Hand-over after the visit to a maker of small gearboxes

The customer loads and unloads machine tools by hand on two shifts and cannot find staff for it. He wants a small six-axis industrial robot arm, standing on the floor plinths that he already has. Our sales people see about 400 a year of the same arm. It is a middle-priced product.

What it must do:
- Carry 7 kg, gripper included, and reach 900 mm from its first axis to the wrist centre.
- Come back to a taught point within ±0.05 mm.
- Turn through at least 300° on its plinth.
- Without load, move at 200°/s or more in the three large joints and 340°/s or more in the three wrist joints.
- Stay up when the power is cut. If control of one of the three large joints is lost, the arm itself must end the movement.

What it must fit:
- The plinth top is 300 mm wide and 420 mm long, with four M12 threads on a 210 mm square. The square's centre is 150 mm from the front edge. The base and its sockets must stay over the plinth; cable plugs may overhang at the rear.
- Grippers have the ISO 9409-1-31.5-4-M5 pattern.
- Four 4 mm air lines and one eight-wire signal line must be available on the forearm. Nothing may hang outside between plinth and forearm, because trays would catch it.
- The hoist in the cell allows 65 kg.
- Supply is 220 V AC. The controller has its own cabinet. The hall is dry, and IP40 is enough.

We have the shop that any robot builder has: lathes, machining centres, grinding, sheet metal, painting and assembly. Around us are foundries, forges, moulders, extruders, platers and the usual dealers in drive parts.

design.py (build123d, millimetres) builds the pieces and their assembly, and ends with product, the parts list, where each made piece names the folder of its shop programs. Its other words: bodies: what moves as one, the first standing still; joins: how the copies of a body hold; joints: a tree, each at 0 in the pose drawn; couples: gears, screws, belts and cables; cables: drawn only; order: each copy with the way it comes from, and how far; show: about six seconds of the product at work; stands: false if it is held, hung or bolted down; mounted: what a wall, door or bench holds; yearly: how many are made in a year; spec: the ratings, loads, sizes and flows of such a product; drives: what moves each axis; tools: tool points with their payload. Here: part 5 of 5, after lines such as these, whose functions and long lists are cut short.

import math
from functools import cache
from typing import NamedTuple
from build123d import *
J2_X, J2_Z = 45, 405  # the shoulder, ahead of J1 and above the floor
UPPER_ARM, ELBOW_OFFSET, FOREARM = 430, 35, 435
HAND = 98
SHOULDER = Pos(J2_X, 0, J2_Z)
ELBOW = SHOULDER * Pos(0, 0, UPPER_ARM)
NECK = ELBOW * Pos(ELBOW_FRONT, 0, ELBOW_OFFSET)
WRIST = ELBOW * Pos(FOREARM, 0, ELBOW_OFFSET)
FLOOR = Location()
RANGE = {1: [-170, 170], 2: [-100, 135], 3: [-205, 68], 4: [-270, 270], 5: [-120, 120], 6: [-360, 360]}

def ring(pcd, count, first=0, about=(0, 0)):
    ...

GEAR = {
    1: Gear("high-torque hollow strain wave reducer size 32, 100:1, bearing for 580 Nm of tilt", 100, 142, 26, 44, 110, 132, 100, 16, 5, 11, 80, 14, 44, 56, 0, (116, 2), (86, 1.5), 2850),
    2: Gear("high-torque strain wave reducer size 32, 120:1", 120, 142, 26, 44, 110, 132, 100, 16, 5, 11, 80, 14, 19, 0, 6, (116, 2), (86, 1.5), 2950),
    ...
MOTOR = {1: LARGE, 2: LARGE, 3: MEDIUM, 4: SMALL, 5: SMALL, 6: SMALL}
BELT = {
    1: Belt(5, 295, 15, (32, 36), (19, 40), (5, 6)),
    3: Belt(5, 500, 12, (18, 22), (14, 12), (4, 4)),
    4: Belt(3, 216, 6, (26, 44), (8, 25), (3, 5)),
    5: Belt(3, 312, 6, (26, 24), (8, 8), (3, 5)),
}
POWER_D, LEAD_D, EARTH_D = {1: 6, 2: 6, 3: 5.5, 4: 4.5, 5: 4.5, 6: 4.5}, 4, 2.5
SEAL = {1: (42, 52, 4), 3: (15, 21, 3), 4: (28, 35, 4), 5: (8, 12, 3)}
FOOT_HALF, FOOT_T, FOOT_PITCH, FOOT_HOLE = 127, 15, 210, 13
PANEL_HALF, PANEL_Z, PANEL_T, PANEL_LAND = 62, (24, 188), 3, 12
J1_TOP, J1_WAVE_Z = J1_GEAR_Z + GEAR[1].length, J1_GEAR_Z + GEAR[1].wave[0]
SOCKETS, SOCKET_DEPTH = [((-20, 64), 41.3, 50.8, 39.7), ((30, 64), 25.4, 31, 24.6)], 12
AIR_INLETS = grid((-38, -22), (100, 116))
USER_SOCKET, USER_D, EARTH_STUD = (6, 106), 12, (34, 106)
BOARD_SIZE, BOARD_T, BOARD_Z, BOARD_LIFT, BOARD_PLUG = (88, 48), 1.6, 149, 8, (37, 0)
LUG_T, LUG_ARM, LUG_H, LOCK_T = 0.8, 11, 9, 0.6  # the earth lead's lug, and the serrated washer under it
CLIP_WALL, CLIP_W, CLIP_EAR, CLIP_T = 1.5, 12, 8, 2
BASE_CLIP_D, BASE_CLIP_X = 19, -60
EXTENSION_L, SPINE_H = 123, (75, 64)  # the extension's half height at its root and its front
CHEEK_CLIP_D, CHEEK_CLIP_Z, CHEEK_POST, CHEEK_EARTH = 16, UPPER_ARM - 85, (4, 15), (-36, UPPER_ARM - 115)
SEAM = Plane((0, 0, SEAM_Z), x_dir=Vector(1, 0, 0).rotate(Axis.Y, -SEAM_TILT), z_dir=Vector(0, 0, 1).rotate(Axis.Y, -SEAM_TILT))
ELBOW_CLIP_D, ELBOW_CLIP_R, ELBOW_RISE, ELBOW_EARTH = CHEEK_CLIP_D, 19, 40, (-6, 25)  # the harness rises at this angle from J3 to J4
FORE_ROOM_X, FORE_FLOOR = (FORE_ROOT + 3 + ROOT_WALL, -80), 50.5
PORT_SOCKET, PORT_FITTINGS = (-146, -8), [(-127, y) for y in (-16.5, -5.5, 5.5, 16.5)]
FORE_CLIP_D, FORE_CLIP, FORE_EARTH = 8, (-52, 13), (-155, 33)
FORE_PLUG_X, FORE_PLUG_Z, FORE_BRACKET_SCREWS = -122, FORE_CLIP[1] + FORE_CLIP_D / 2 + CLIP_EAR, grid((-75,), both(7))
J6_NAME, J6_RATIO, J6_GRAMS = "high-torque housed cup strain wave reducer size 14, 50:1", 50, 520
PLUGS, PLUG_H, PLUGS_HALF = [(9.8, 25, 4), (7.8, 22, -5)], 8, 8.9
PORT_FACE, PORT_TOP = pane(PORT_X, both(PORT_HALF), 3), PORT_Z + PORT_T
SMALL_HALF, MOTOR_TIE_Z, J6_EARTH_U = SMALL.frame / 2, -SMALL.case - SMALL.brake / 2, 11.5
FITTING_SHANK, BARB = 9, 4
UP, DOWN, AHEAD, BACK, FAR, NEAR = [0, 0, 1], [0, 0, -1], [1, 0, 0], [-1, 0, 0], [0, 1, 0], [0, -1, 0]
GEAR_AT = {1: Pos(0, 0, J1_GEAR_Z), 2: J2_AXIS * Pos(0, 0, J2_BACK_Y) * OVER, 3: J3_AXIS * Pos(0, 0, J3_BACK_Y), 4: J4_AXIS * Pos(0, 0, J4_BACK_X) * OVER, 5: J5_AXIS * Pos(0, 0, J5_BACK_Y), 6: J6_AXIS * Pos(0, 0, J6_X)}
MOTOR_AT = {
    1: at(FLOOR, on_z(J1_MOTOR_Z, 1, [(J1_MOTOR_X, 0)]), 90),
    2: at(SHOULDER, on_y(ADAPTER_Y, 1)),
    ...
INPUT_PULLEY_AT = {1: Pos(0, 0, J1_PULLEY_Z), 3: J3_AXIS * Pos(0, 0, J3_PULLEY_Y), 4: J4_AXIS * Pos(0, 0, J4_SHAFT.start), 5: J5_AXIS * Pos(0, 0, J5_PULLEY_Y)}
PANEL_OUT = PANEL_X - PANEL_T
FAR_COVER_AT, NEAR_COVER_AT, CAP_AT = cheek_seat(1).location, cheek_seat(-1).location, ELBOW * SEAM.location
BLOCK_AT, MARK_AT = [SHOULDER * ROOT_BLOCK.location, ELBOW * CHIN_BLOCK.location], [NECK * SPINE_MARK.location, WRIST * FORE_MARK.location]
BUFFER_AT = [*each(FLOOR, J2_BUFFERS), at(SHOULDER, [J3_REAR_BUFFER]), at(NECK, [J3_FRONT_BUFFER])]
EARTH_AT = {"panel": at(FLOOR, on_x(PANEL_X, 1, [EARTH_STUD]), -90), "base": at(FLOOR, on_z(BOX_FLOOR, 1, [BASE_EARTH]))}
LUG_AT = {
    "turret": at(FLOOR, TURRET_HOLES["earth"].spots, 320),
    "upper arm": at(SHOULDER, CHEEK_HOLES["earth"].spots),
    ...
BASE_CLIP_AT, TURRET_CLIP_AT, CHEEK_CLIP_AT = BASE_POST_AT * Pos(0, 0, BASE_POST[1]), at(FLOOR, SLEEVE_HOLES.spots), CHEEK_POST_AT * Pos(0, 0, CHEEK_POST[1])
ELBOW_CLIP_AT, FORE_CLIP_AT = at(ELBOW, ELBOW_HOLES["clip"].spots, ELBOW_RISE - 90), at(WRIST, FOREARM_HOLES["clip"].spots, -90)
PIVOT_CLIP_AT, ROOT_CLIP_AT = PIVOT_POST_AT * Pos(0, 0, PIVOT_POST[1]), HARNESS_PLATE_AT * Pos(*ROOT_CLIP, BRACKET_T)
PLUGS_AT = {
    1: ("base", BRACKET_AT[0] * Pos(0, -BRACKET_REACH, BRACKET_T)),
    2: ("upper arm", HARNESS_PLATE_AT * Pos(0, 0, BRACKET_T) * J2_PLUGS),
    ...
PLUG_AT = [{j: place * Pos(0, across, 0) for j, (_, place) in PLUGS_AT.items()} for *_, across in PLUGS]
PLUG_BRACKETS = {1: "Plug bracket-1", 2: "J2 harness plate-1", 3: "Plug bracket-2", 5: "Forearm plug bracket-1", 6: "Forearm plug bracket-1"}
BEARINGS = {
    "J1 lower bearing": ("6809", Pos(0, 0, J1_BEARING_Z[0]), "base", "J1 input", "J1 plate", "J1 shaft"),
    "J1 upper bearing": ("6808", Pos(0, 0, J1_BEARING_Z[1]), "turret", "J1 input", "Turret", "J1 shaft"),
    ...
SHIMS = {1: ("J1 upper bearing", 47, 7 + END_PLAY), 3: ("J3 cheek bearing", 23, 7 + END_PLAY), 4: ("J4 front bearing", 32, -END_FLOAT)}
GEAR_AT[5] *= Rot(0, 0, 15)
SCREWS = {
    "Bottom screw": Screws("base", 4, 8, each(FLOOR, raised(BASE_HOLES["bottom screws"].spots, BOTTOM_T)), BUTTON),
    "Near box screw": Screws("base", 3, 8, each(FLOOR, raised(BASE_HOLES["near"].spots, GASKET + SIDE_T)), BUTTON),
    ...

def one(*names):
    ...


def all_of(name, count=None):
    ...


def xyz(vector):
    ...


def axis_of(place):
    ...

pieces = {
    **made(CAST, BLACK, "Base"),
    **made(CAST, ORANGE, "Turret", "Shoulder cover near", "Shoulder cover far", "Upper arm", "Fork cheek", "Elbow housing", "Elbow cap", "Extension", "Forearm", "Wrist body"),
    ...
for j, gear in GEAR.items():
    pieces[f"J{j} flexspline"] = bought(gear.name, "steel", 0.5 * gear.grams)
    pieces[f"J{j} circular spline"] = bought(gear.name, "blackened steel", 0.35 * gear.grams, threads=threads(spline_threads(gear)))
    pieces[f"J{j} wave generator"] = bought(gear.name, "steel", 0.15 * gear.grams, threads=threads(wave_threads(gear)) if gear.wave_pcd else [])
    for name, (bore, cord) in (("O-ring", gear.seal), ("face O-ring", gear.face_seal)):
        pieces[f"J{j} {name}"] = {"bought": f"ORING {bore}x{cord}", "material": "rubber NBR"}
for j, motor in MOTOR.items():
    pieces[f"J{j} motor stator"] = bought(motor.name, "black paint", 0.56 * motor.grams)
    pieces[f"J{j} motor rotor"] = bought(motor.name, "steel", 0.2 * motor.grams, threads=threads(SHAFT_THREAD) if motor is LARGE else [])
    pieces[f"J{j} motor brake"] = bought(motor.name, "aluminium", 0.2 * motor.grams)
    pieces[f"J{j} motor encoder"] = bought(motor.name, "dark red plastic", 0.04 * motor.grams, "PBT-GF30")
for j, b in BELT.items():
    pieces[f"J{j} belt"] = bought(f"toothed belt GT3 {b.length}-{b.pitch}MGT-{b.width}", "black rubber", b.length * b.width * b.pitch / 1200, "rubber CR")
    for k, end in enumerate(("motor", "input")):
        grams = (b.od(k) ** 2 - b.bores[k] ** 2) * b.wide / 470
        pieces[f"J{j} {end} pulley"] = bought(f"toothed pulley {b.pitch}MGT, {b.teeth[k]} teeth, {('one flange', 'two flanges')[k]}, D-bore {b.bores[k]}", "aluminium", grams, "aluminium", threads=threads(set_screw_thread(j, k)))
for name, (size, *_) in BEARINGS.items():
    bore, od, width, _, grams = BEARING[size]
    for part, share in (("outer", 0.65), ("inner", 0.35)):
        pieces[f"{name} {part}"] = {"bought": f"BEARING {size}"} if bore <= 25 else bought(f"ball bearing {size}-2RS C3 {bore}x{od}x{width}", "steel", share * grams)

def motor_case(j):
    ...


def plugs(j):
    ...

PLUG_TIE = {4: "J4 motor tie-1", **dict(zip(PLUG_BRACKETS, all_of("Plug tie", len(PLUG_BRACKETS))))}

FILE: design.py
bodies = {
    "base": one("Base"),
    "turret": one("Turret", "J1 circular spline", "J1 face O-ring", "J1 sleeve", "Turret clip", "Turret lid", "Lid gasket", "Stop pin", "Buffer", "Buffer-2", "Shoulder cover near", "Shoulder cover far", "J2 gear cap", "J2 pivot", "J2 flexspline", "J2 O-ring"),
    "upper arm": one("Upper arm", "J2 motor adapter", "J2 circular spline", "J2 face O-ring", "Fork cheek", "Cheek clip post", "Cheek clip", "Arm cover", "Belt cover", "J3 motor plate", "J3 circular spline", "J3 face O-ring", "J3 shaft seal", "J3 belt", "Reference block", "Buffer-3")
    + all_of("Cheek dowel", 2) + motor_case(2) + motor_case(3),
    "elbow": one("Elbow housing", "Elbow cap", "Extension", "Reference block-2", "Zero mark", "J3 flexspline", "J3 O-ring", "J4 bearing plate", "J4 circular spline", "J4 face O-ring", "J4 belt", "Small motor plate")
    + one("J4 shaft seal", "Neck dowel", "Elbow clip", "Buffer-4") + all_of("J4 spacer", 2) + motor_case(4),
    "forearm": one("Forearm", "J4 flexspline", "J4 O-ring", "J4 cable tube", "Port plate", "Zero mark-2", "User socket-2", "Small motor plate-2", "J5 bush", "J5 pivot", "J5 circular spline", "J5 face O-ring", "J5 belt")
    + one("J4 tube bush", "Cable tie", "Forearm clip", "J5 shaft seal", "J5 pivot bush") + all_of("Forearm cover", 2) + all_of("Forearm gasket", 2) + all_of("Air fitting", 8)[4:] + motor_case(5),
    "wrist": one("Wrist body", "J5 flexspline", "J5 O-ring", "J6 adapter", "J6 circular spline") + all_of("Nose dowel", 2) + motor_case(6),
    "flange": one("Tool flange", "Flange hub", "J6 flexspline") + all_of("Flange dowel", 2),
    **{f"J{j} rotor": one(f"J{j} motor rotor", f"J{j} motor pulley" if j in BELT else f"J{j} wave generator") for j in MOTOR},
    **{f"J{j} input": one(f"J{j} shaft", f"J{j} input pulley", f"J{j} wave generator") for j in BELT},
}
for name, s in SCREWS.items():
    bodies[s.body] += all_of(name)
bodies["J4 input"] += one("J4 V-ring")
for k, link in enumerate(LUG_AT, 1):
    bodies[link] += [f"Link lock washer-{k}", f"Link earth lug-{k}"]
bodies["turret"] += one("Pivot clip post", "Pivot clip")
bodies["upper arm"] += one("Harness post-2", "Harness post-3", "J2 harness plate", "Root clip", "J3 plug post", "Plug bracket-2")
bodies["forearm"] += one("Forearm plug bracket")
bodies["wrist"] += one("J6 motor tie")
for j, (link, _) in PLUGS_AT.items():
    bodies[link] += [*plugs(j), PLUG_TIE[j]]
for j, (name, *_) in SHIMS.items():
    bodies[BEARINGS[name][2]] += one(f"J{j} shim")
for name, (_, _, outer, inner, *_) in BEARINGS.items():
    bodies[outer] += one(f"{name} outer")
    bodies[inner] += one(f"{name} inner")

# These rings slide in their seats; the balls hold each to its other ring, which is pressed.
SLIDING = ["J1 upper bearing outer", "J3 cheek bearing outer", "J4 front bearing outer", "J2 support bearing inner", "J3 support bearing inner", "J5 support bearing inner"]
# These go in by hand and with retaining compound, so that no press load passes through balls or gear. The pressed outer rings get it too, so that they stay fast when warm.
RETAINED = ["J3 elbow bearing outer", "J4 rear bearing inner", "J5 pulley bearing inner"]
# All screws go in with medium threadlocker, and the pilots of the J2 and J6 motors, the J5 bush and the J6 gear with liquid gasket; neither is drawn
joins = [
    *[[*one(f"{name} {part}", mate), "glue" if f"{name} {part}" in RETAINED else "press"] for name, (*_, housing, shaft) in BEARINGS.items() for part, mate in (("outer", housing), ("inner", shaft)) if f"{name} {part}" not in SLIDING],
    *[[dowel, "Upper arm-1", "press"] for dowel in all_of("Cheek dowel", 2)],
    *[[dowel, "Wrist body-1", "press"] for dowel in all_of("Nose dowel", 2)],
    *[[dowel, "Flange hub-1", "press"] for dowel in all_of("Flange dowel", 2)],
    *[[standoff, "Connector panel-1", "press"] for standoff in all_of("Standoff", 4)],
    *[[spacer, "Elbow housing-1", "press"] for spacer in all_of("J4 spacer", 2)],
    *[[*one(f"J{j} shaft seal", housing), "press"] for j, housing in zip(SEAL, ("J1 plate", "Upper arm", "Extension", "J5 bush"))],
    *[[*one(*pair), "press"] for pair in (("Neck dowel", "Elbow housing"), ("J4 wave generator", "J4 shaft"), ("J4 V-ring", "J4 shaft"))],
    *[[*one(*pair), "press"] for pair in (("J4 tube bush", "J4 cable tube"), ("J5 pivot bush", "J5 pivot"))],
    ["Stop pin-1", "Turret-1", "glue"],
    *[[*one(tie, held), "tie"] for tie, held in (("Cable tie", "J4 cable tube"), ("J4 motor tie", "J4 motor brake"), ("J6 motor tie", "J6 motor brake"))],
    *[[*one(PLUG_TIE[j], bracket), "tie"] for j, bracket in PLUG_BRACKETS.items()],
    *[[plug, tie, "tie"] for j, tie in PLUG_TIE.items() for plug in plugs(j)],
]

LINKS = ["base", "turret", "upper arm", "elbow", "forearm", "wrist", "flange"]

# Axes: place, direction, rated and peak torque, speed, the link that carries the motor.
# Rated torque is the lesser of the gear's rating and the motor's times the ratio times 0.7; peak torque is the gear's repeated peak.
# The speeds are those without load: over 3000 rpm the motors' torque falls, and the controller slows the axes with load and reach. No motor turns over 6000 rpm.
# J2's peak and the arm's weight tilt the J1 bearing with 480 Nm of the 580 that it bears. J1 meets its stop, and J2 and J3 their buffers, just past their ranges.
AXES = {
    1: (FLOOR * Pos(0, 0, J1_TOP), UP, 178, 433, 250, "base"),
    2: (SHOULDER, FAR, 178, 459, 225, "upper arm"),
    3: (ELBOW, FAR, 82, 178, 290, "upper arm"),
    4: (NECK * Pos(EXTENSION_L, 0, 0), AHEAD, 17, 39, 400, "elbow"),
    5: (WRIST, FAR, 16.2, 37, 385, "forearm"),
    6: (WRIST * Pos(HAND, 0, 0), AHEAD, 7, 23, 600, "wrist"),
}
# Turns of the wave generator for one of the joint: J1 drives the circular spline, and J2's motor rides on the link that it moves
RATIO = {1: GEAR[1].ratio + 1, 2: GEAR[2].ratio, **{j: -GEAR[j].ratio for j in (3, 4, 5)}, 6: -J6_RATIO}
joints, couples, drives = [], [], []
for j, (place, way, rated, peak, speed, carrier) in AXES.items():
    joints.append({"name": f"J{j}", "type": "hinge", "on": LINKS[j - 1], "moves": LINKS[j], "at": xyz(place.position), "axis": way, "range": RANGE[j]})
    drives.append({"joint": f"J{j}", "by": one(f"J{j} motor stator", f"J{j} motor rotor"), "rated": rated, "peak": peak, "speed": speed, "brake": True})
    fast = f"J{j} input" if j in BELT else f"J{j} rotor"
    couples.append({"follows": fast, "drive": f"J{j}", "ratio": RATIO[j], "between": one(f"J{j} wave generator", f"J{j} circular spline" if j == 1 else f"J{j} flexspline"), "unit": True})
    if j in BELT:
        joints.append({"name": fast, "type": "hinge", "on": carrier, "moves": fast, "at": xyz(INPUT_PULLEY_AT[j].position), "axis": way})
        couples.append({"follows": f"J{j} rotor", "drive": fast, "between": one(f"J{j} motor pulley", f"J{j} input pulley"), "belt": f"J{j} belt-1"})
    joints.append({"name": f"J{j} rotor", "type": "hinge", "on": carrier, "moves": f"J{j} rotor", "at": xyz(MOTOR_AT[j].position), "axis": way})


# The order of assembly
def put(names, way=None, travel=300):
    names = one(names) if isinstance(names, str) and names[0] != "@" else [names] if isinstance(names, str) else names
    return {"put": names, **({"path": way} if way and isinstance(way[0], list) else {"from": way, "travel": travel} if way else {})}


def drive_in(name, travel=300):
    return put(all_of(name), axis_of(SCREWS[name].places[0]), travel)


def group(name, *steps):
    return {"group": name, "steps": list(steps)}


def rings(name, way):
    return put(one(f"{name} outer", f"{name} inner"), way)


def splines(j):
    return one(f"J{j} flexspline", f"J{j} circular spline")


def gear_unit(j):
    return splines(j) + one(f"J{j} wave generator")


def motor_unit(j):
    return motor_case(j) + one(f"J{j} motor rotor")


def earth_lug(link, path=None):
    k, way = list(LUG_AT).index(link) + 1, path or axis_of(LUG_AT[link])
    return put(f"Link lock washer-{k}", way), put(f"Link earth lug-{k}", way), drive_in(f"{link.capitalize()} earth screw")


def buffer_on(k, name):
    return put(f"Buffer-{k}", axis_of(BUFFER_AT[k - 1])), drive_in(name)


def motor_on_plate(j, plate):
    way = axis_of(MOTOR_AT[j])
    return group(f"J{j} motor", put(plate), put(motor_unit(j), [-v for v in way]), drive_in(f"J{j} motor screw"), put(f"J{j} motor pulley", way), drive_in(f"J{j} motor set screw"))


def gear_on_shaft(j, *more):
    way = axis_of(GEAR_AT[j])
    back = [-v for v in way]
    return group(f"J{j} gear", put(gear_unit(j)), put(f"J{j} shaft", back), drive_in(f"J{j} wave screw"), rings(SHIMS[j][0], way), *more, put(f"J{j} O-ring", back), put(f"J{j} face O-ring", way))


def belt_on(j):
    # An endless belt is looped over the pulleys while the plate's screws are slack; the motor is then pulled tight with a spring balance, and they are torqued
    return {"put": one(f"J{j} belt"), "in_place": "wound"}


def tie_on(name):
    return {"put": one(name), "in_place": "tied"}


def plug_in(j, way):
    return *[put(plug, way) for plug in plugs(j)], tie_on(PLUG_TIE[j])


def through_j4(j, k):
    """The way of a forearm plug, from its bracket back through the J4 tube and out of the elbow's mouth."""
    _, y, z = (PLUG_AT[k][j] * Pos(0, 0, PLUG_H / 2)).position - WRIST.position
    return put(plugs(j)[k], [xyz(move) for move in ((21, 0, 0), (0, -y, 0), (0, 0, -z), (60 - FOREARM - FORE_PLUG_X - 21, 0, 0), (0, -36, 0), (0, 0, 200))])


# The finished harness is drawn in from the base, plugs first, as the links are joined, and each clip is closed round it
order = [
    put("Base"), drive_in("Base earth screw"), *[put(f"Earth {name}-2", [[0, 0, 25], [-200, 0, 0]]) for name in ("lock washer", "lug", "nut")],
    gear_on_shaft(1), motor_on_plate(1, "J1 motor plate"),
    group("J1 drive", put("J1 plate"), rings("J1 lower bearing", UP), put("@J1 gear", UP), drive_in("J1 flexspline screw"), put("J1 shaft seal", DOWN), put("J1 input pulley", DOWN), drive_in("J1 input set screw"),
          put(all_of("J1 spacer", 4), DOWN), put("@J1 motor", DOWN), belt_on(1), drive_in("J1 plate screw"),
          put("Base clip post", DOWN), put("Base clip", DOWN), drive_in("Base clip screw"), put("Harness post", DOWN), put("Plug bracket", DOWN), drive_in("Base bracket screw")),
    group("stop", put("J1 stop"), put("Stop lever", UP), put("Stop washer", DOWN), drive_in("Stop lever screw")),
    put("@J1 drive", UP), drive_in("J1 deck screw"), put("@stop", UP), drive_in("Stop screw"),
    group("turret", put("Turret"), put("J1 shim", DOWN), put("Stop pin", DOWN), *buffer_on(1, "Rear sill screw"), *buffer_on(2, "Front sill screw")),
    put("@turret", UP), drive_in("J1 spline screw"), put("J1 sleeve", UP, 400), drive_in("Sleeve screw"),
    put("Turret clip", UP), drive_in("Turret clip screw"), *earth_lug("turret"), put("Lid gasket", UP), put("Turret lid", UP), drive_in("Lid screw"),
    group("upper arm", put("Upper arm"), put("J2 motor adapter", FAR), drive_in("J2 adapter screw"), put(all_of("Harness post", 3)[1:], NEAR), rings("J2 support bearing", NEAR),
          put("Reference block", axis_of(BLOCK_AT[0])), drive_in("Root block screw"), put(all_of("Cheek dowel", 2), NEAR), *buffer_on(3, "Arm buffer screw")),
    group("J2 gear", put(gear_unit(2)), put("J2 face O-ring", NEAR)),
    # The J2 motor goes in with its brake released, so that its flat finds the wave generator's
    put("@upper arm", UP), put("@J2 gear", FAR), drive_in("J2 spline screw"), put(motor_unit(2), NEAR), drive_in("J2 motor screw"), drive_in("J2 wave screw"),
    put("J2 O-ring", FAR), put("J2 gear cap", FAR), drive_in("J2 flexspline screw"), put("J2 harness plate", NEAR), drive_in("Harness plate screw"), put("Root clip", NEAR), drive_in("Root clip screw"),
    put("J2 pivot", NEAR), drive_in("J2 pivot screw"), put("Pivot clip post", NEAR), put("Pivot clip", NEAR), drive_in("Pivot clip screw"),
    gear_on_shaft(3, rings("J3 elbow bearing", NEAR)), group("J3 motor", put(motor_unit(3)), put("J3 motor pulley", FAR), drive_in("J3 motor set screw")),
    group("elbow", put("Elbow housing"), rings("J3 support bearing", NEAR), put("@J3 gear", FAR), drive_in("J3 flexspline screw"),
          put("Reference block-2", axis_of(BLOCK_AT[1])), drive_in("Chin block screw"), put(all_of("J4 spacer", 2), AHEAD), put("Neck dowel", AHEAD)),
    put("J3 shim", NEAR), put("@elbow", NEAR), drive_in("J3 spline screw"), put("J3 shaft seal", FAR), put("J3 input pulley", FAR), drive_in("J3 pulley screw"),
    put("J3 motor plate", FAR), drive_in("J3 plate screw"), put("@J3 motor", NEAR), drive_in("J3 motor screw"), belt_on(3),
    *earth_lug("elbow", [[0, -5, 0], [0, 0, 200]]), put("Elbow clip", [[0, -5, 0], [0, 0, 200]]), drive_in("Elbow clip screw"),
    put("Fork cheek", NEAR), drive_in("Cheek screw"), put("Cheek clip post", NEAR), put("Cheek clip", NEAR), drive_in("Cheek clip screw"), *earth_lug("upper arm"),
    put("J3 plug post", NEAR), put("Plug bracket-2", NEAR), drive_in("Cheek bracket screw"),
    group("hub", put("Flange hub"), put(all_of("Flange dowel", 2), AHEAD)),
    group("J6 drive", put("J6 adapter"), *earth_lug("wrist"), put(motor_unit(6), BACK), drive_in("J6 motor screw"), put("J6 wave generator", AHEAD), drive_in("J6 wave set screw"),
          put(splines(6), AHEAD), drive_in("J6 spline screw"), put("@hub", AHEAD), drive_in("Hub screw"), put("Tool flange", AHEAD), drive_in("Flange screw"), tie_on("J6 motor tie")),
    group("wrist", put("Wrist body"), rings("J5 support bearing", NEAR), put("J5 O-ring", FAR), put(splines(5), FAR), drive_in("J5 flexspline screw"), put("J5 face O-ring", FAR),
          put(all_of("Nose dowel", 2), AHEAD), put("@J6 drive", AHEAD), drive_in("Nose screw")),
    # Each J5 bearing is pressed by the ring that is tight; a thin sleeve leads the seal's lip over the flat
    group("J5 shaft", put("J5 shaft"), rings("J5 gear bearing", FAR)),
    group("J5 input", put("J5 bush"), put("J5 shaft seal", FAR), put("@J5 shaft", NEAR), rings("J5 pulley bearing", FAR), put("J5 input pulley", FAR), drive_in("J5 input set screw"),
          put("J5 wave generator", NEAR), drive_in("J5 wave screw")),
    group("ports", put("Port plate"), put(all_of("Air fitting", 8)[4:], UP), put("User socket-2", UP)),
    group("extension", put("Extension"), put("J4 shaft seal", AHEAD), put("J4 shim", AHEAD), put("Zero mark", axis_of(MARK_AT[0])), drive_in("Extension mark screw"), *buffer_on(4, "Extension buffer screw")),
    group("J4 input", put("J4 shaft"), rings("J4 front bearing", AHEAD), put("J4 wave generator", AHEAD), put("J4 V-ring", AHEAD)),
    group("J4 gear", put(splines(4)), put("@J4 input", BACK), put("J4 O-ring", AHEAD), put("J4 face O-ring", BACK)),
    group("J4 plate", put("J4 bearing plate"), rings("J4 rear bearing", BACK)),
    motor_on_plate(5, "Small motor plate-2"), motor_on_plate(4, "Small motor plate"),
    group("forearm", put("Forearm"), put("J4 cable tube", BACK), drive_in("Cable tube screw"), put("@J4 gear", BACK), drive_in("J4 flexspline screw"), put("@extension", BACK), drive_in("J4 spline screw"),
          put("@J4 plate", BACK), drive_in("J4 bearing screw"), put("J4 input pulley", BACK), drive_in("J4 input set screw"), put("J4 tube bush", BACK),
          put("@wrist", AHEAD), put("@J5 input", FAR), drive_in("J5 spline screw"), put("J5 pivot", NEAR), drive_in("J5 pivot screw"), put("J5 pivot bush", NEAR), *earth_lug("forearm", [[0, -5, 0], [12, 0, 0], [0, -200, 0]]),
          put("Forearm plug bracket", NEAR), drive_in("Forearm bracket screw"), put("Zero mark-2", UP), drive_in("Forearm mark screw"), put("@ports", UP), drive_in("Port screw")),
    # The extension's screws are laid into their pockets from the side; a straight driver reaches each with J4 turned, so that a flat side of the forearm passes under it
    put("@forearm", AHEAD),
    *[put([name for name, place in zip(all_of("Extension screw"), SCREWS["Extension screw"].places) if place.position.Y * side > 0], [[30, 0, 0], [0, 80 * side, 0]]) for side in (-1, 1)],
    put("@J4 motor", [[-8, 0, 0], [0, 0, 100]]), belt_on(4), drive_in("J4 plate screw"),
    *[through_j4(j, k) for k in (0, 1) for j in (5, 6)], *[tie_on(name) for name in (PLUG_TIE[5], PLUG_TIE[6], "Cable tie")], put("Forearm clip", NEAR), drive_in("Forearm clip screw"),
    put("@J5 motor", FAR), belt_on(5), drive_in("J5 plate screw"), *plug_in(1, DOWN), *plug_in(2, NEAR), *plug_in(3, NEAR), *plug_in(4, UP),
    group("panel", put("Connector panel"), put(all_of("Standoff", 4), BACK), put(one("Power socket", "Encoder socket"), BACK), drive_in("Socket screw"), put(all_of("Air fitting", 4), BACK),
          put(all_of("Fitting nut", 4), AHEAD), put("User socket", BACK), put("User socket nut", AHEAD),
          drive_in("Earth screw"), put("Earth lock washer", AHEAD), put("Earth lug", AHEAD), put("Earth nut", AHEAD), put("Battery board", AHEAD), drive_in("Board screw")),
    put("Panel gasket", BACK), put("@panel", BACK), drive_in("Panel screw"),
    put("Box side gasket", NEAR), put("Box side plate", NEAR), drive_in("Near box screw"), put("Box side gasket-2", FAR), put("Box side plate-2", FAR), drive_in("Far box screw"),
    put("Bottom cover", DOWN), drive_in("Bottom screw"),
    put("Shoulder cover near", axis_of(NEAR_COVER_AT)), drive_in("Near shoulder screw"), put("Shoulder cover far", axis_of(FAR_COVER_AT)), drive_in("Far shoulder screw"),
    put("Arm cover", NEAR), drive_in("Arm cover screw"), put("Belt cover", FAR), drive_in("Belt cover screw"), drive_in("Belt flap screw", 40),
    put("Elbow cap", xyz(SEAM.z_dir)), drive_in("Cap screw"),
    put("Forearm gasket", NEAR), put("Forearm cover", NEAR), drive_in("Near forearm screw"), put("Forearm gasket-2", FAR), put("Forearm cover-2", FAR), drive_in("Far forearm screw"),
]

# The harness runs from the base to the forearm, along the axes of J1 to J4; a corner is (body, x, y, z)
# Its leads are loose, greased ETFE cores in a braid, with no jacket to wring, so that a twist only lays them in a long helix.
# At the end of a range the outermost needs 3 mm more length at J1, J2 and J4, and 5 at J3; the bends between the clips give 8 or more. At J5 the leads lie in a loop.
FRAME = {"base": FLOOR, "turret": FLOOR, "upper arm": SHOULDER, "elbow": ELBOW, "forearm": WRIST, "wrist": WRIST}
BEND = 3.1  # the radius of a bend, in diameters


def inside(link, *points):
    """Corners, in a link's own frame."""
    return [(link, *(FRAME[link].position + Vector(p))) for p in points]


def rise(along, y):
    """A point of the slope on which the bundle crosses J3."""
    return along * math.cos(math.radians(ELBOW_RISE)), y, along * math.sin(math.radians(ELBOW_RISE))


def in_clip(place, d):
    """The middle of the harness in a clip."""
    return (place * Pos(-d / 2 - CLIP_EAR, 0, d / 2 + CLIP_WALL)).position


LOW_RUN, HIGH_RUN = (in_clip(place, BASE_CLIP_D).Z for place in (BASE_CLIP_AT, TURRET_CLIP_AT))
PIVOT_RUN, ROOT_RUN = in_clip(PIVOT_CLIP_AT, BASE_CLIP_D), in_clip(ROOT_CLIP_AT, BASE_CLIP_D).Y
CHEEK_RUN, ELBOW_RUN, FORE_RUN = (in_clip(place, d).Y for place, d in ((CHEEK_CLIP_AT, CHEEK_CLIP_D), (ELBOW_CLIP_AT, ELBOW_CLIP_D), (FORE_CLIP_AT, FORE_CLIP_D)))
BUNDLE = [
    *inside("base", (-100, 0, LOW_RUN), (0, 0, LOW_RUN)),
    *inside("turret", (0, 0, HIGH_RUN), (0, -77, HIGH_RUN), (0, -115, 297), *[(PIVOT_RUN.X, PIVOT_RUN.Y, z) for z in (338, 382)], (J2_X, PIVOT_RUN.Y, J2_Z)),
    *inside("upper arm", (0, ROOT_RUN, 0), (0, ROOT_RUN, 43), (0, -35, 82), (7, -26, 160), (7, -26, 188), (7, -50, 213), (0, CHEEK_RUN, 255), (0, CHEEK_RUN, CHEEK_CLIP_Z + 14)),
    *inside("upper arm", *[Vector(rise(along, CHEEK_RUN)) + Vector(0, 0, UPPER_ARM) for along in (-50, -7)]),
    *inside("elbow", rise(-7, ELBOW_RUN), rise(67, ELBOW_RUN), (72, 0, ELBOW_OFFSET)),
    *inside("forearm", (FORE_ROOM_X[0], 0, 0)),
]
TURRET_FLOOR, ROOT_TOP, WAIST, CHEEK_FOOT, CHEEK_HEAD, ELBOW_TOP = 3, 9, 11, 14, 15, 19  # corners at which leads leave it and join it
# Each lead's place in the bundle, as (y, z) in J4: first among the sixteen up to J2, which pack to 19.6, then among the twelve beyond the waist, which pack to 16.3
POWER_PLACES = {2: [(5.1, 4.5)], 3: [(-3.9, 5.9)], 4: [(0.8, 7.5), (1, 5.8)], 5: [(3.9, -6.5), (2.7, -5.2)], 6: [(-7.2, -2.2), (-5.9, 0.4)]}
ENCODER_PLACES = {2: [(7.8, 0.3)], 3: [(-7.6, 2)], 4: [(-3.7, 1.1), (-4.3, 4.4)], 5: [(-0.2, -7.8), (-1.5, -5.9)], 6: [(-4, -6.7), (-4.9, -3.7)]}
AIR_PLACES = [[(-3, -2.8), (-1.3, -1.9)], [(0.9, -3.4), (2.3, -0.2)], [(4, -0.8), (5.8, 1.8)], [(7, -3.6), (5.7, -2.3)]]
USER_PLACE, EARTH_PLACE = [(0.3, 0.8), (-1, 2.1)], [(0.9, 4), (4.4, 5.3)]


def beside_bundle(y, z):
    """The corners of a line that keeps its place beside the bundle's middle."""
    points = [Vector(c[1:]) for c in BUNDLE[::-1]]
    ways = [(b - a).normalized() for a, b in zip(points, points[1:])]
    beside, corners = Vector(0, y, z), []
    for point, a, b in zip(points, ways[:1] + ways, ways + ways[-1:]):
        mitre = beside - a * (beside.dot(a + b) / a.dot(a + b))
        corners.insert(0, point + mitre)
        beside = mitre - b * mitre.dot(b)
    return [(c[0], *p) for c, p in zip(BUNDLE, corners)]


def strand(place):
    return beside_bundle(*place[0])[:WAIST] + beside_bundle(*place[-1])[WAIST:]


def short_of(place, corner, by):
    """The point of a lead's run that lies so far before a corner."""
    (_, *a), (link, *b) = strand(place)[corner - 1 : corner + 1]
    return [(link, *(Vector(b) + (Vector(a) - Vector(b)).normalized() * by))]


def out_of_tube(place, x):
    return strand(place)[:-1] + inside("forearm", (x, *place[-1]))


def cable(d, finish, corners):
    """Straight runs between rounded corners."""
    points = [Vector(c[1:]) for c in corners]
    ways = [(b - a).normalized() for a, b in zip(points, points[1:])]
    through = [[corners[0][0], xyz(points[0]), xyz(ways[0])]]
    for (body, *_), point, a, b in zip(corners[1:], points[1:], ways, ways[1:]):
        back = max(1, BEND * d * math.tan(math.radians(a.get_angle(b) / 2)))
        through += [[body, xyz(point - a * back), xyz(a)], [body, xyz(point + b * back), xyz(b)]]
    return {"d": d, "finish": finish, "through": through + [[corners[-1][0], xyz(points[-1]), xyz(ways[-1])]]}


def from_panel(spot, pin=(0, 0), deep=FITTING_SHANK):
    return inside("base", *[(PANEL_OUT + deep + run, spot[0] + pin[0], spot[1] + pin[1]) for run in (0, 20)])


def from_socket(k, pin):
    return from_panel(SOCKETS[k][0], ring(0.6 * SOCKETS[k][1], 8)[pin], SOCKET_DEPTH)


def from_motor(j, side, run):
    return [(AXES[j][-1], *(MOTOR_AT[j] * Pos(MOTOR[j].outlets()[side > 0]) * Pos(0, 0, -out)).position) for out in (0, run)]


def to_plug(j, k, end, run):
    """Into the harness's end (-1) or the motor's end of a plug."""
    return [(PLUGS_AT[j][0], *(PLUG_AT[k][j] * Pos(end * (PLUGS[k][1] / 2 + out), 0, PLUG_H / 2)).position) for out in (run, 0)]


def to_port(spot, run, barb=0):
    return inside("forearm", *[(*spot, PORT_TOP - FITTING_SHANK - drop) for drop in (run, barb)])


def to_lug(name, run):
    place = {**EARTH_AT, **LUG_AT}[name]
    return [(name if name in LUG_AT else "base", *(place * Pos(LUG_ARM, 0, LOCK_T + LUG_H + out)).position) for out in (run, 0)]


def behind_j3_motor(place, x, y):
    """From the bundle in the waist, into the fork cheek."""
    return strand(place)[:WAIST] + inside("upper arm", (x, y - 31, 172), (x, y - 31, 196), (x, y - 52, 218 + y), (x + 2, y - 95, 259 + y))


def main_lead(j, k):
    """The corners of a motor's power lead (k = 0) or encoder lead (k = 1), from its socket in the base to its plug."""
    side, place = 2 * k - 1, (POWER_PLACES, ENCODER_PLACES)[k].get(j)
    way = {
        1: lambda: to_plug(1, k, -1, 30),
        2: lambda: strand(place)[:ROOT_TOP] + [("upper arm", *strand(place)[ROOT_TOP - 1][1:3], J2_Z + 59 + 3 * side)] + to_plug(2, k, -1, 66 + 8 * side),
        3: lambda: behind_j3_motor(place, -64 + 3 * side, 3) + inside("upper arm", (-63 + 3 * side, -92, 296), (-63 + 3 * side, -108, 341 - 4 * side)) + to_plug(3, k, -1, 24 - 4 * side),
        4: lambda: behind_j3_motor(place, -64 + 3 * side, -3) + short_of(place, CHEEK_HEAD, 68) + strand(place)[CHEEK_HEAD:ELBOW_TOP] + short_of(place, ELBOW_TOP, 28)
        + inside("elbow", (47 + 3 * side, -27, 56)) + to_plug(4, k, -1, 22 + 3 * side),
        5: lambda: out_of_tube(place, -152) + inside("forearm", (-152, -8 - 5 * side, -32 + 4 * side), (-94.5, -25, -26 + 5 * side)) + to_plug(5, k, -1, 16 + side),
        6: lambda: out_of_tube(place, -152) + to_plug(6, k, -1, 17),
    }[j]()
    return from_socket(k, j) + way


def over_j6_brake(u, d):
    """A lead dips onto the J6 motor, under the tie."""
    return inside("wrist", (-8, -SMALL_HALF - d / 2, u), (-29, -SMALL_HALF - d / 2, u))


def motor_lead(j, k):
    """The corners of a motor's own lead, from its grip to its plug."""
    side = 2 * k - 1
    return {
        1: lambda: from_motor(1, side, 29) + to_plug(1, k, 1, 30),
        2: lambda: from_motor(2, -side, 67) + to_plug(2, k, 1, 6),
        3: lambda: from_motor(3, -side, 52) + to_plug(3, k, 1, 36),
        4: lambda: from_motor(4, -side, 44 - 3 * side) + to_plug(4, k, 1, 21 - 3 * side),
        5: lambda: from_motor(5, -side, 14) + to_plug(5, k, 1, 22),
        6: lambda: from_motor(6, -side, 2.5) + over_j6_brake(-5 * side, (POWER_D[6], LEAD_D)[k]) + inside("wrist", (-29, -27, -34 * side), (0, -29.5, -34 * side), (0, -29.5, -2.5 * side))
        + inside("forearm", (0, -62, -2.5 * side), *[(x, FORE_RUN + 0.5, FORE_PLUG_Z - 2.1 * side) for x in (-32, -66)]) + to_plug(6, k, 1, 14),
    }[j]()


def air_line(inlet, place, port):
    x = -150 - 1.2 * place[-1][1]
    return from_panel(inlet, deep=FITTING_SHANK + BARB) + out_of_tube(place, x) + inside("forearm", (x, port[1] * 0.7, 28)) + to_port(port, 18, BARB)


# Most earth leads pass a clip before they turn off to their lugs
EARTH, EARTH_ON_MOTOR = strand(EARTH_PLACE), -SMALL_HALF - EARTH_D / 2
EARTH_LEADS = [
    from_socket(0, 0) + to_lug("panel", 20 + SOCKET_DEPTH - PANEL_T - LOCK_T - LUG_H),
    to_lug("panel", 28)[::-1] + inside("base", (-178, 46, 46)) + to_lug("base", 15),
    to_lug("base", 28)[::-1] + EARTH[:1] + short_of(EARTH_PLACE, 1, -BASE_CLIP_X) + EARTH[1:TURRET_FLOOR]
    + short_of(EARTH_PLACE, TURRET_FLOOR, 52) + short_of(EARTH_PLACE, TURRET_FLOOR, 36) + to_lug("turret", 9),
    to_lug("turret", 13)[::-1] + short_of(EARTH_PLACE, TURRET_FLOOR, 14) + EARTH[TURRET_FLOOR : CHEEK_FOOT + 1] + short_of(EARTH_PLACE, CHEEK_HEAD, 62) + to_lug("upper arm", 10),
    to_lug("upper arm", 10)[::-1] + short_of(EARTH_PLACE, CHEEK_HEAD, 28) + EARTH[CHEEK_HEAD:ELBOW_TOP] + short_of(EARTH_PLACE, ELBOW_TOP, 34) + inside("elbow", (20, -7, 36)) + to_lug("elbow", 9),
    to_lug("elbow", 12)[::-1] + short_of(EARTH_PLACE, ELBOW_TOP, 14) + EARTH[ELBOW_TOP:-1] + inside("forearm", (-158, *EARTH_PLACE[-1])) + to_lug("forearm", 14),
    to_lug("forearm", 60)[::-1] + inside("forearm", (-143, FORE_RUN, 41), (-100, FORE_RUN, 41), *[(x, FORE_RUN - 2.5, FORE_PLUG_Z) for x in (-70, -30)], (-4, -63, 0))
    + inside("wrist", (-4, -31, 0), (-5, -31, 27), (-23, -26, 27), (-23, EARTH_ON_MOTOR, J6_EARTH_U), (20, EARTH_ON_MOTOR, J6_EARTH_U)) + to_lug("wrist", 6),
]

# Supply and drives. The cabinet, left out, holds the 16 A breaker and filter for the 220 V mains, six servo drives, a 24 V 5 A supply and the safety relay.
#   Motor rail:   220 V three-phase from each drive, through the power socket (13 A a pole) and the motor's plug. J1, J2: 4.2 A, 12.6 A for 3 s; J3: 2.6 A, 7.8 A; J4 to J6: 0.9 A, 2.7 A.
#                 One orange lead a motor carries U, V, W, earth and the brake pair, six 600 V cores with 0.25 of ETFE on each.
#                 J1, J2: 0.75 mm2, 1.65 a core and 6 over the braid; J3: 0.5 mm2, 1.45 and 5.5; J4 to J6: 0.25 mm2, 1.15 and 4.5.
#   Brake rail:   24 V from each drive's brake output, in the same lead: 0.5 A at J1 and J2, 0.35 A at J3, 0.25 A at J4 to J6. Without it the springs close the brakes.
#   Encoder rail: 5 V 0.1 A and the serial pair from each drive, through the encoder socket: one black lead a motor, three pairs of 0.14 mm2 in a screening braid.
#   Backup rail:  3.6 V 0.3 mA from the cells on the battery board, through its 50 mA fuse, by the red lead to the encoder socket, and on in the black leads; it keeps the count of turns.
#   User lines:   24 V 2 A in the grey lead, and air to 7 bar in four blue tubes, from the panel to the port plate on the forearm.
#   Earth:        yellow-green leads of 1.5 mm2 from the power socket to the panel's stud, from there to the base's, and on from lug to lug through every link to the wrist: 2.4 m, 0.03 ohm.
#                 The J1 plate is bonded by its bare seat and twelve screws, and the covers by their screws, whose seats are masked. Each motor has its own core too.
#   Overload:     each drive limits its motor's current, and trips when the sum of current squared and time is exceeded.
#   Stop:         the stop buttons on cabinet and pendant open the safety relay, which cuts the six drives and the brake rail.
cables = [
    *[cable(POWER_D[j], "orange plastic", lead(j, 0)) for j in MOTOR for lead in (main_lead, motor_lead)],
    *[cable(LEAD_D, "black plastic", lead(j, 1)) for j in MOTOR for lead in (main_lead, motor_lead)],
    *[cable(LEAD_D, "blue plastic", air_line(*ends)) for ends in zip(AIR_INLETS, AIR_PLACES, PORT_FITTINGS)],
    cable(LEAD_D, "grey plastic", from_panel(USER_SOCKET) + out_of_tube(USER_PLACE, -154.5) + inside("forearm", (-154.5, -2, 34)) + to_port(PORT_SOCKET, 10)),
    cable(2.5, "red plastic", from_panel(BOARD_PLUG, (0, BOARD_Z), BOARD_LIFT + BOARD_T) + from_socket(1, 0)[::-1]),
    *[cable(EARTH_D, "#9acd32 plastic", corners) for corners in EARTH_LEADS],
]


product = {
    "name": "Six-axis industrial robot arm",
    "yearly": 400,
    "pieces": pieces,
    "bodies": bodies,
    "joins": joins,
    "joints": joints,
    "couples": couples,
    "drives": drives,
    "tools": [{"on": "Tool flange-1", "at": xyz((WRIST * Pos(HAND, 0, 0)).position), "payload_kg": 7}],
    "cables": cables,
    "order": order,
    "show": [
        {"move": {"J1": 60, "J2": 35, "J3": -15, "J5": 70}, "seconds": 1.2},
        {"move": {"J2": 55, "J3": -10, "J5": 45, "J6": 90}, "seconds": 0.7},
        {"move": {"J2": 0, "J3": -30, "J5": 60}, "seconds": 0.8},
        {"move": {"J1": -120, "J4": -100, "J5": -60, "J6": -180}, "seconds": 1.5},
        {"move": {"J2": 50, "J3": -5, "J4": 0, "J5": 45}, "seconds": 0.9},
        {"move": {"J1": 0, "J2": 0, "J3": 0, "J5": 0, "J6": 0}, "seconds": 1.2},
    ],
    "stands": False,
    "mounted": ["Base-1"],
    "spec": {"grams": 55000, "volts": 220, "ip": 40, "mates": [["Tool flange-1", "PCD 31.5"], ["Base-1", f"holes {FOOT_PITCH}"]]},
}
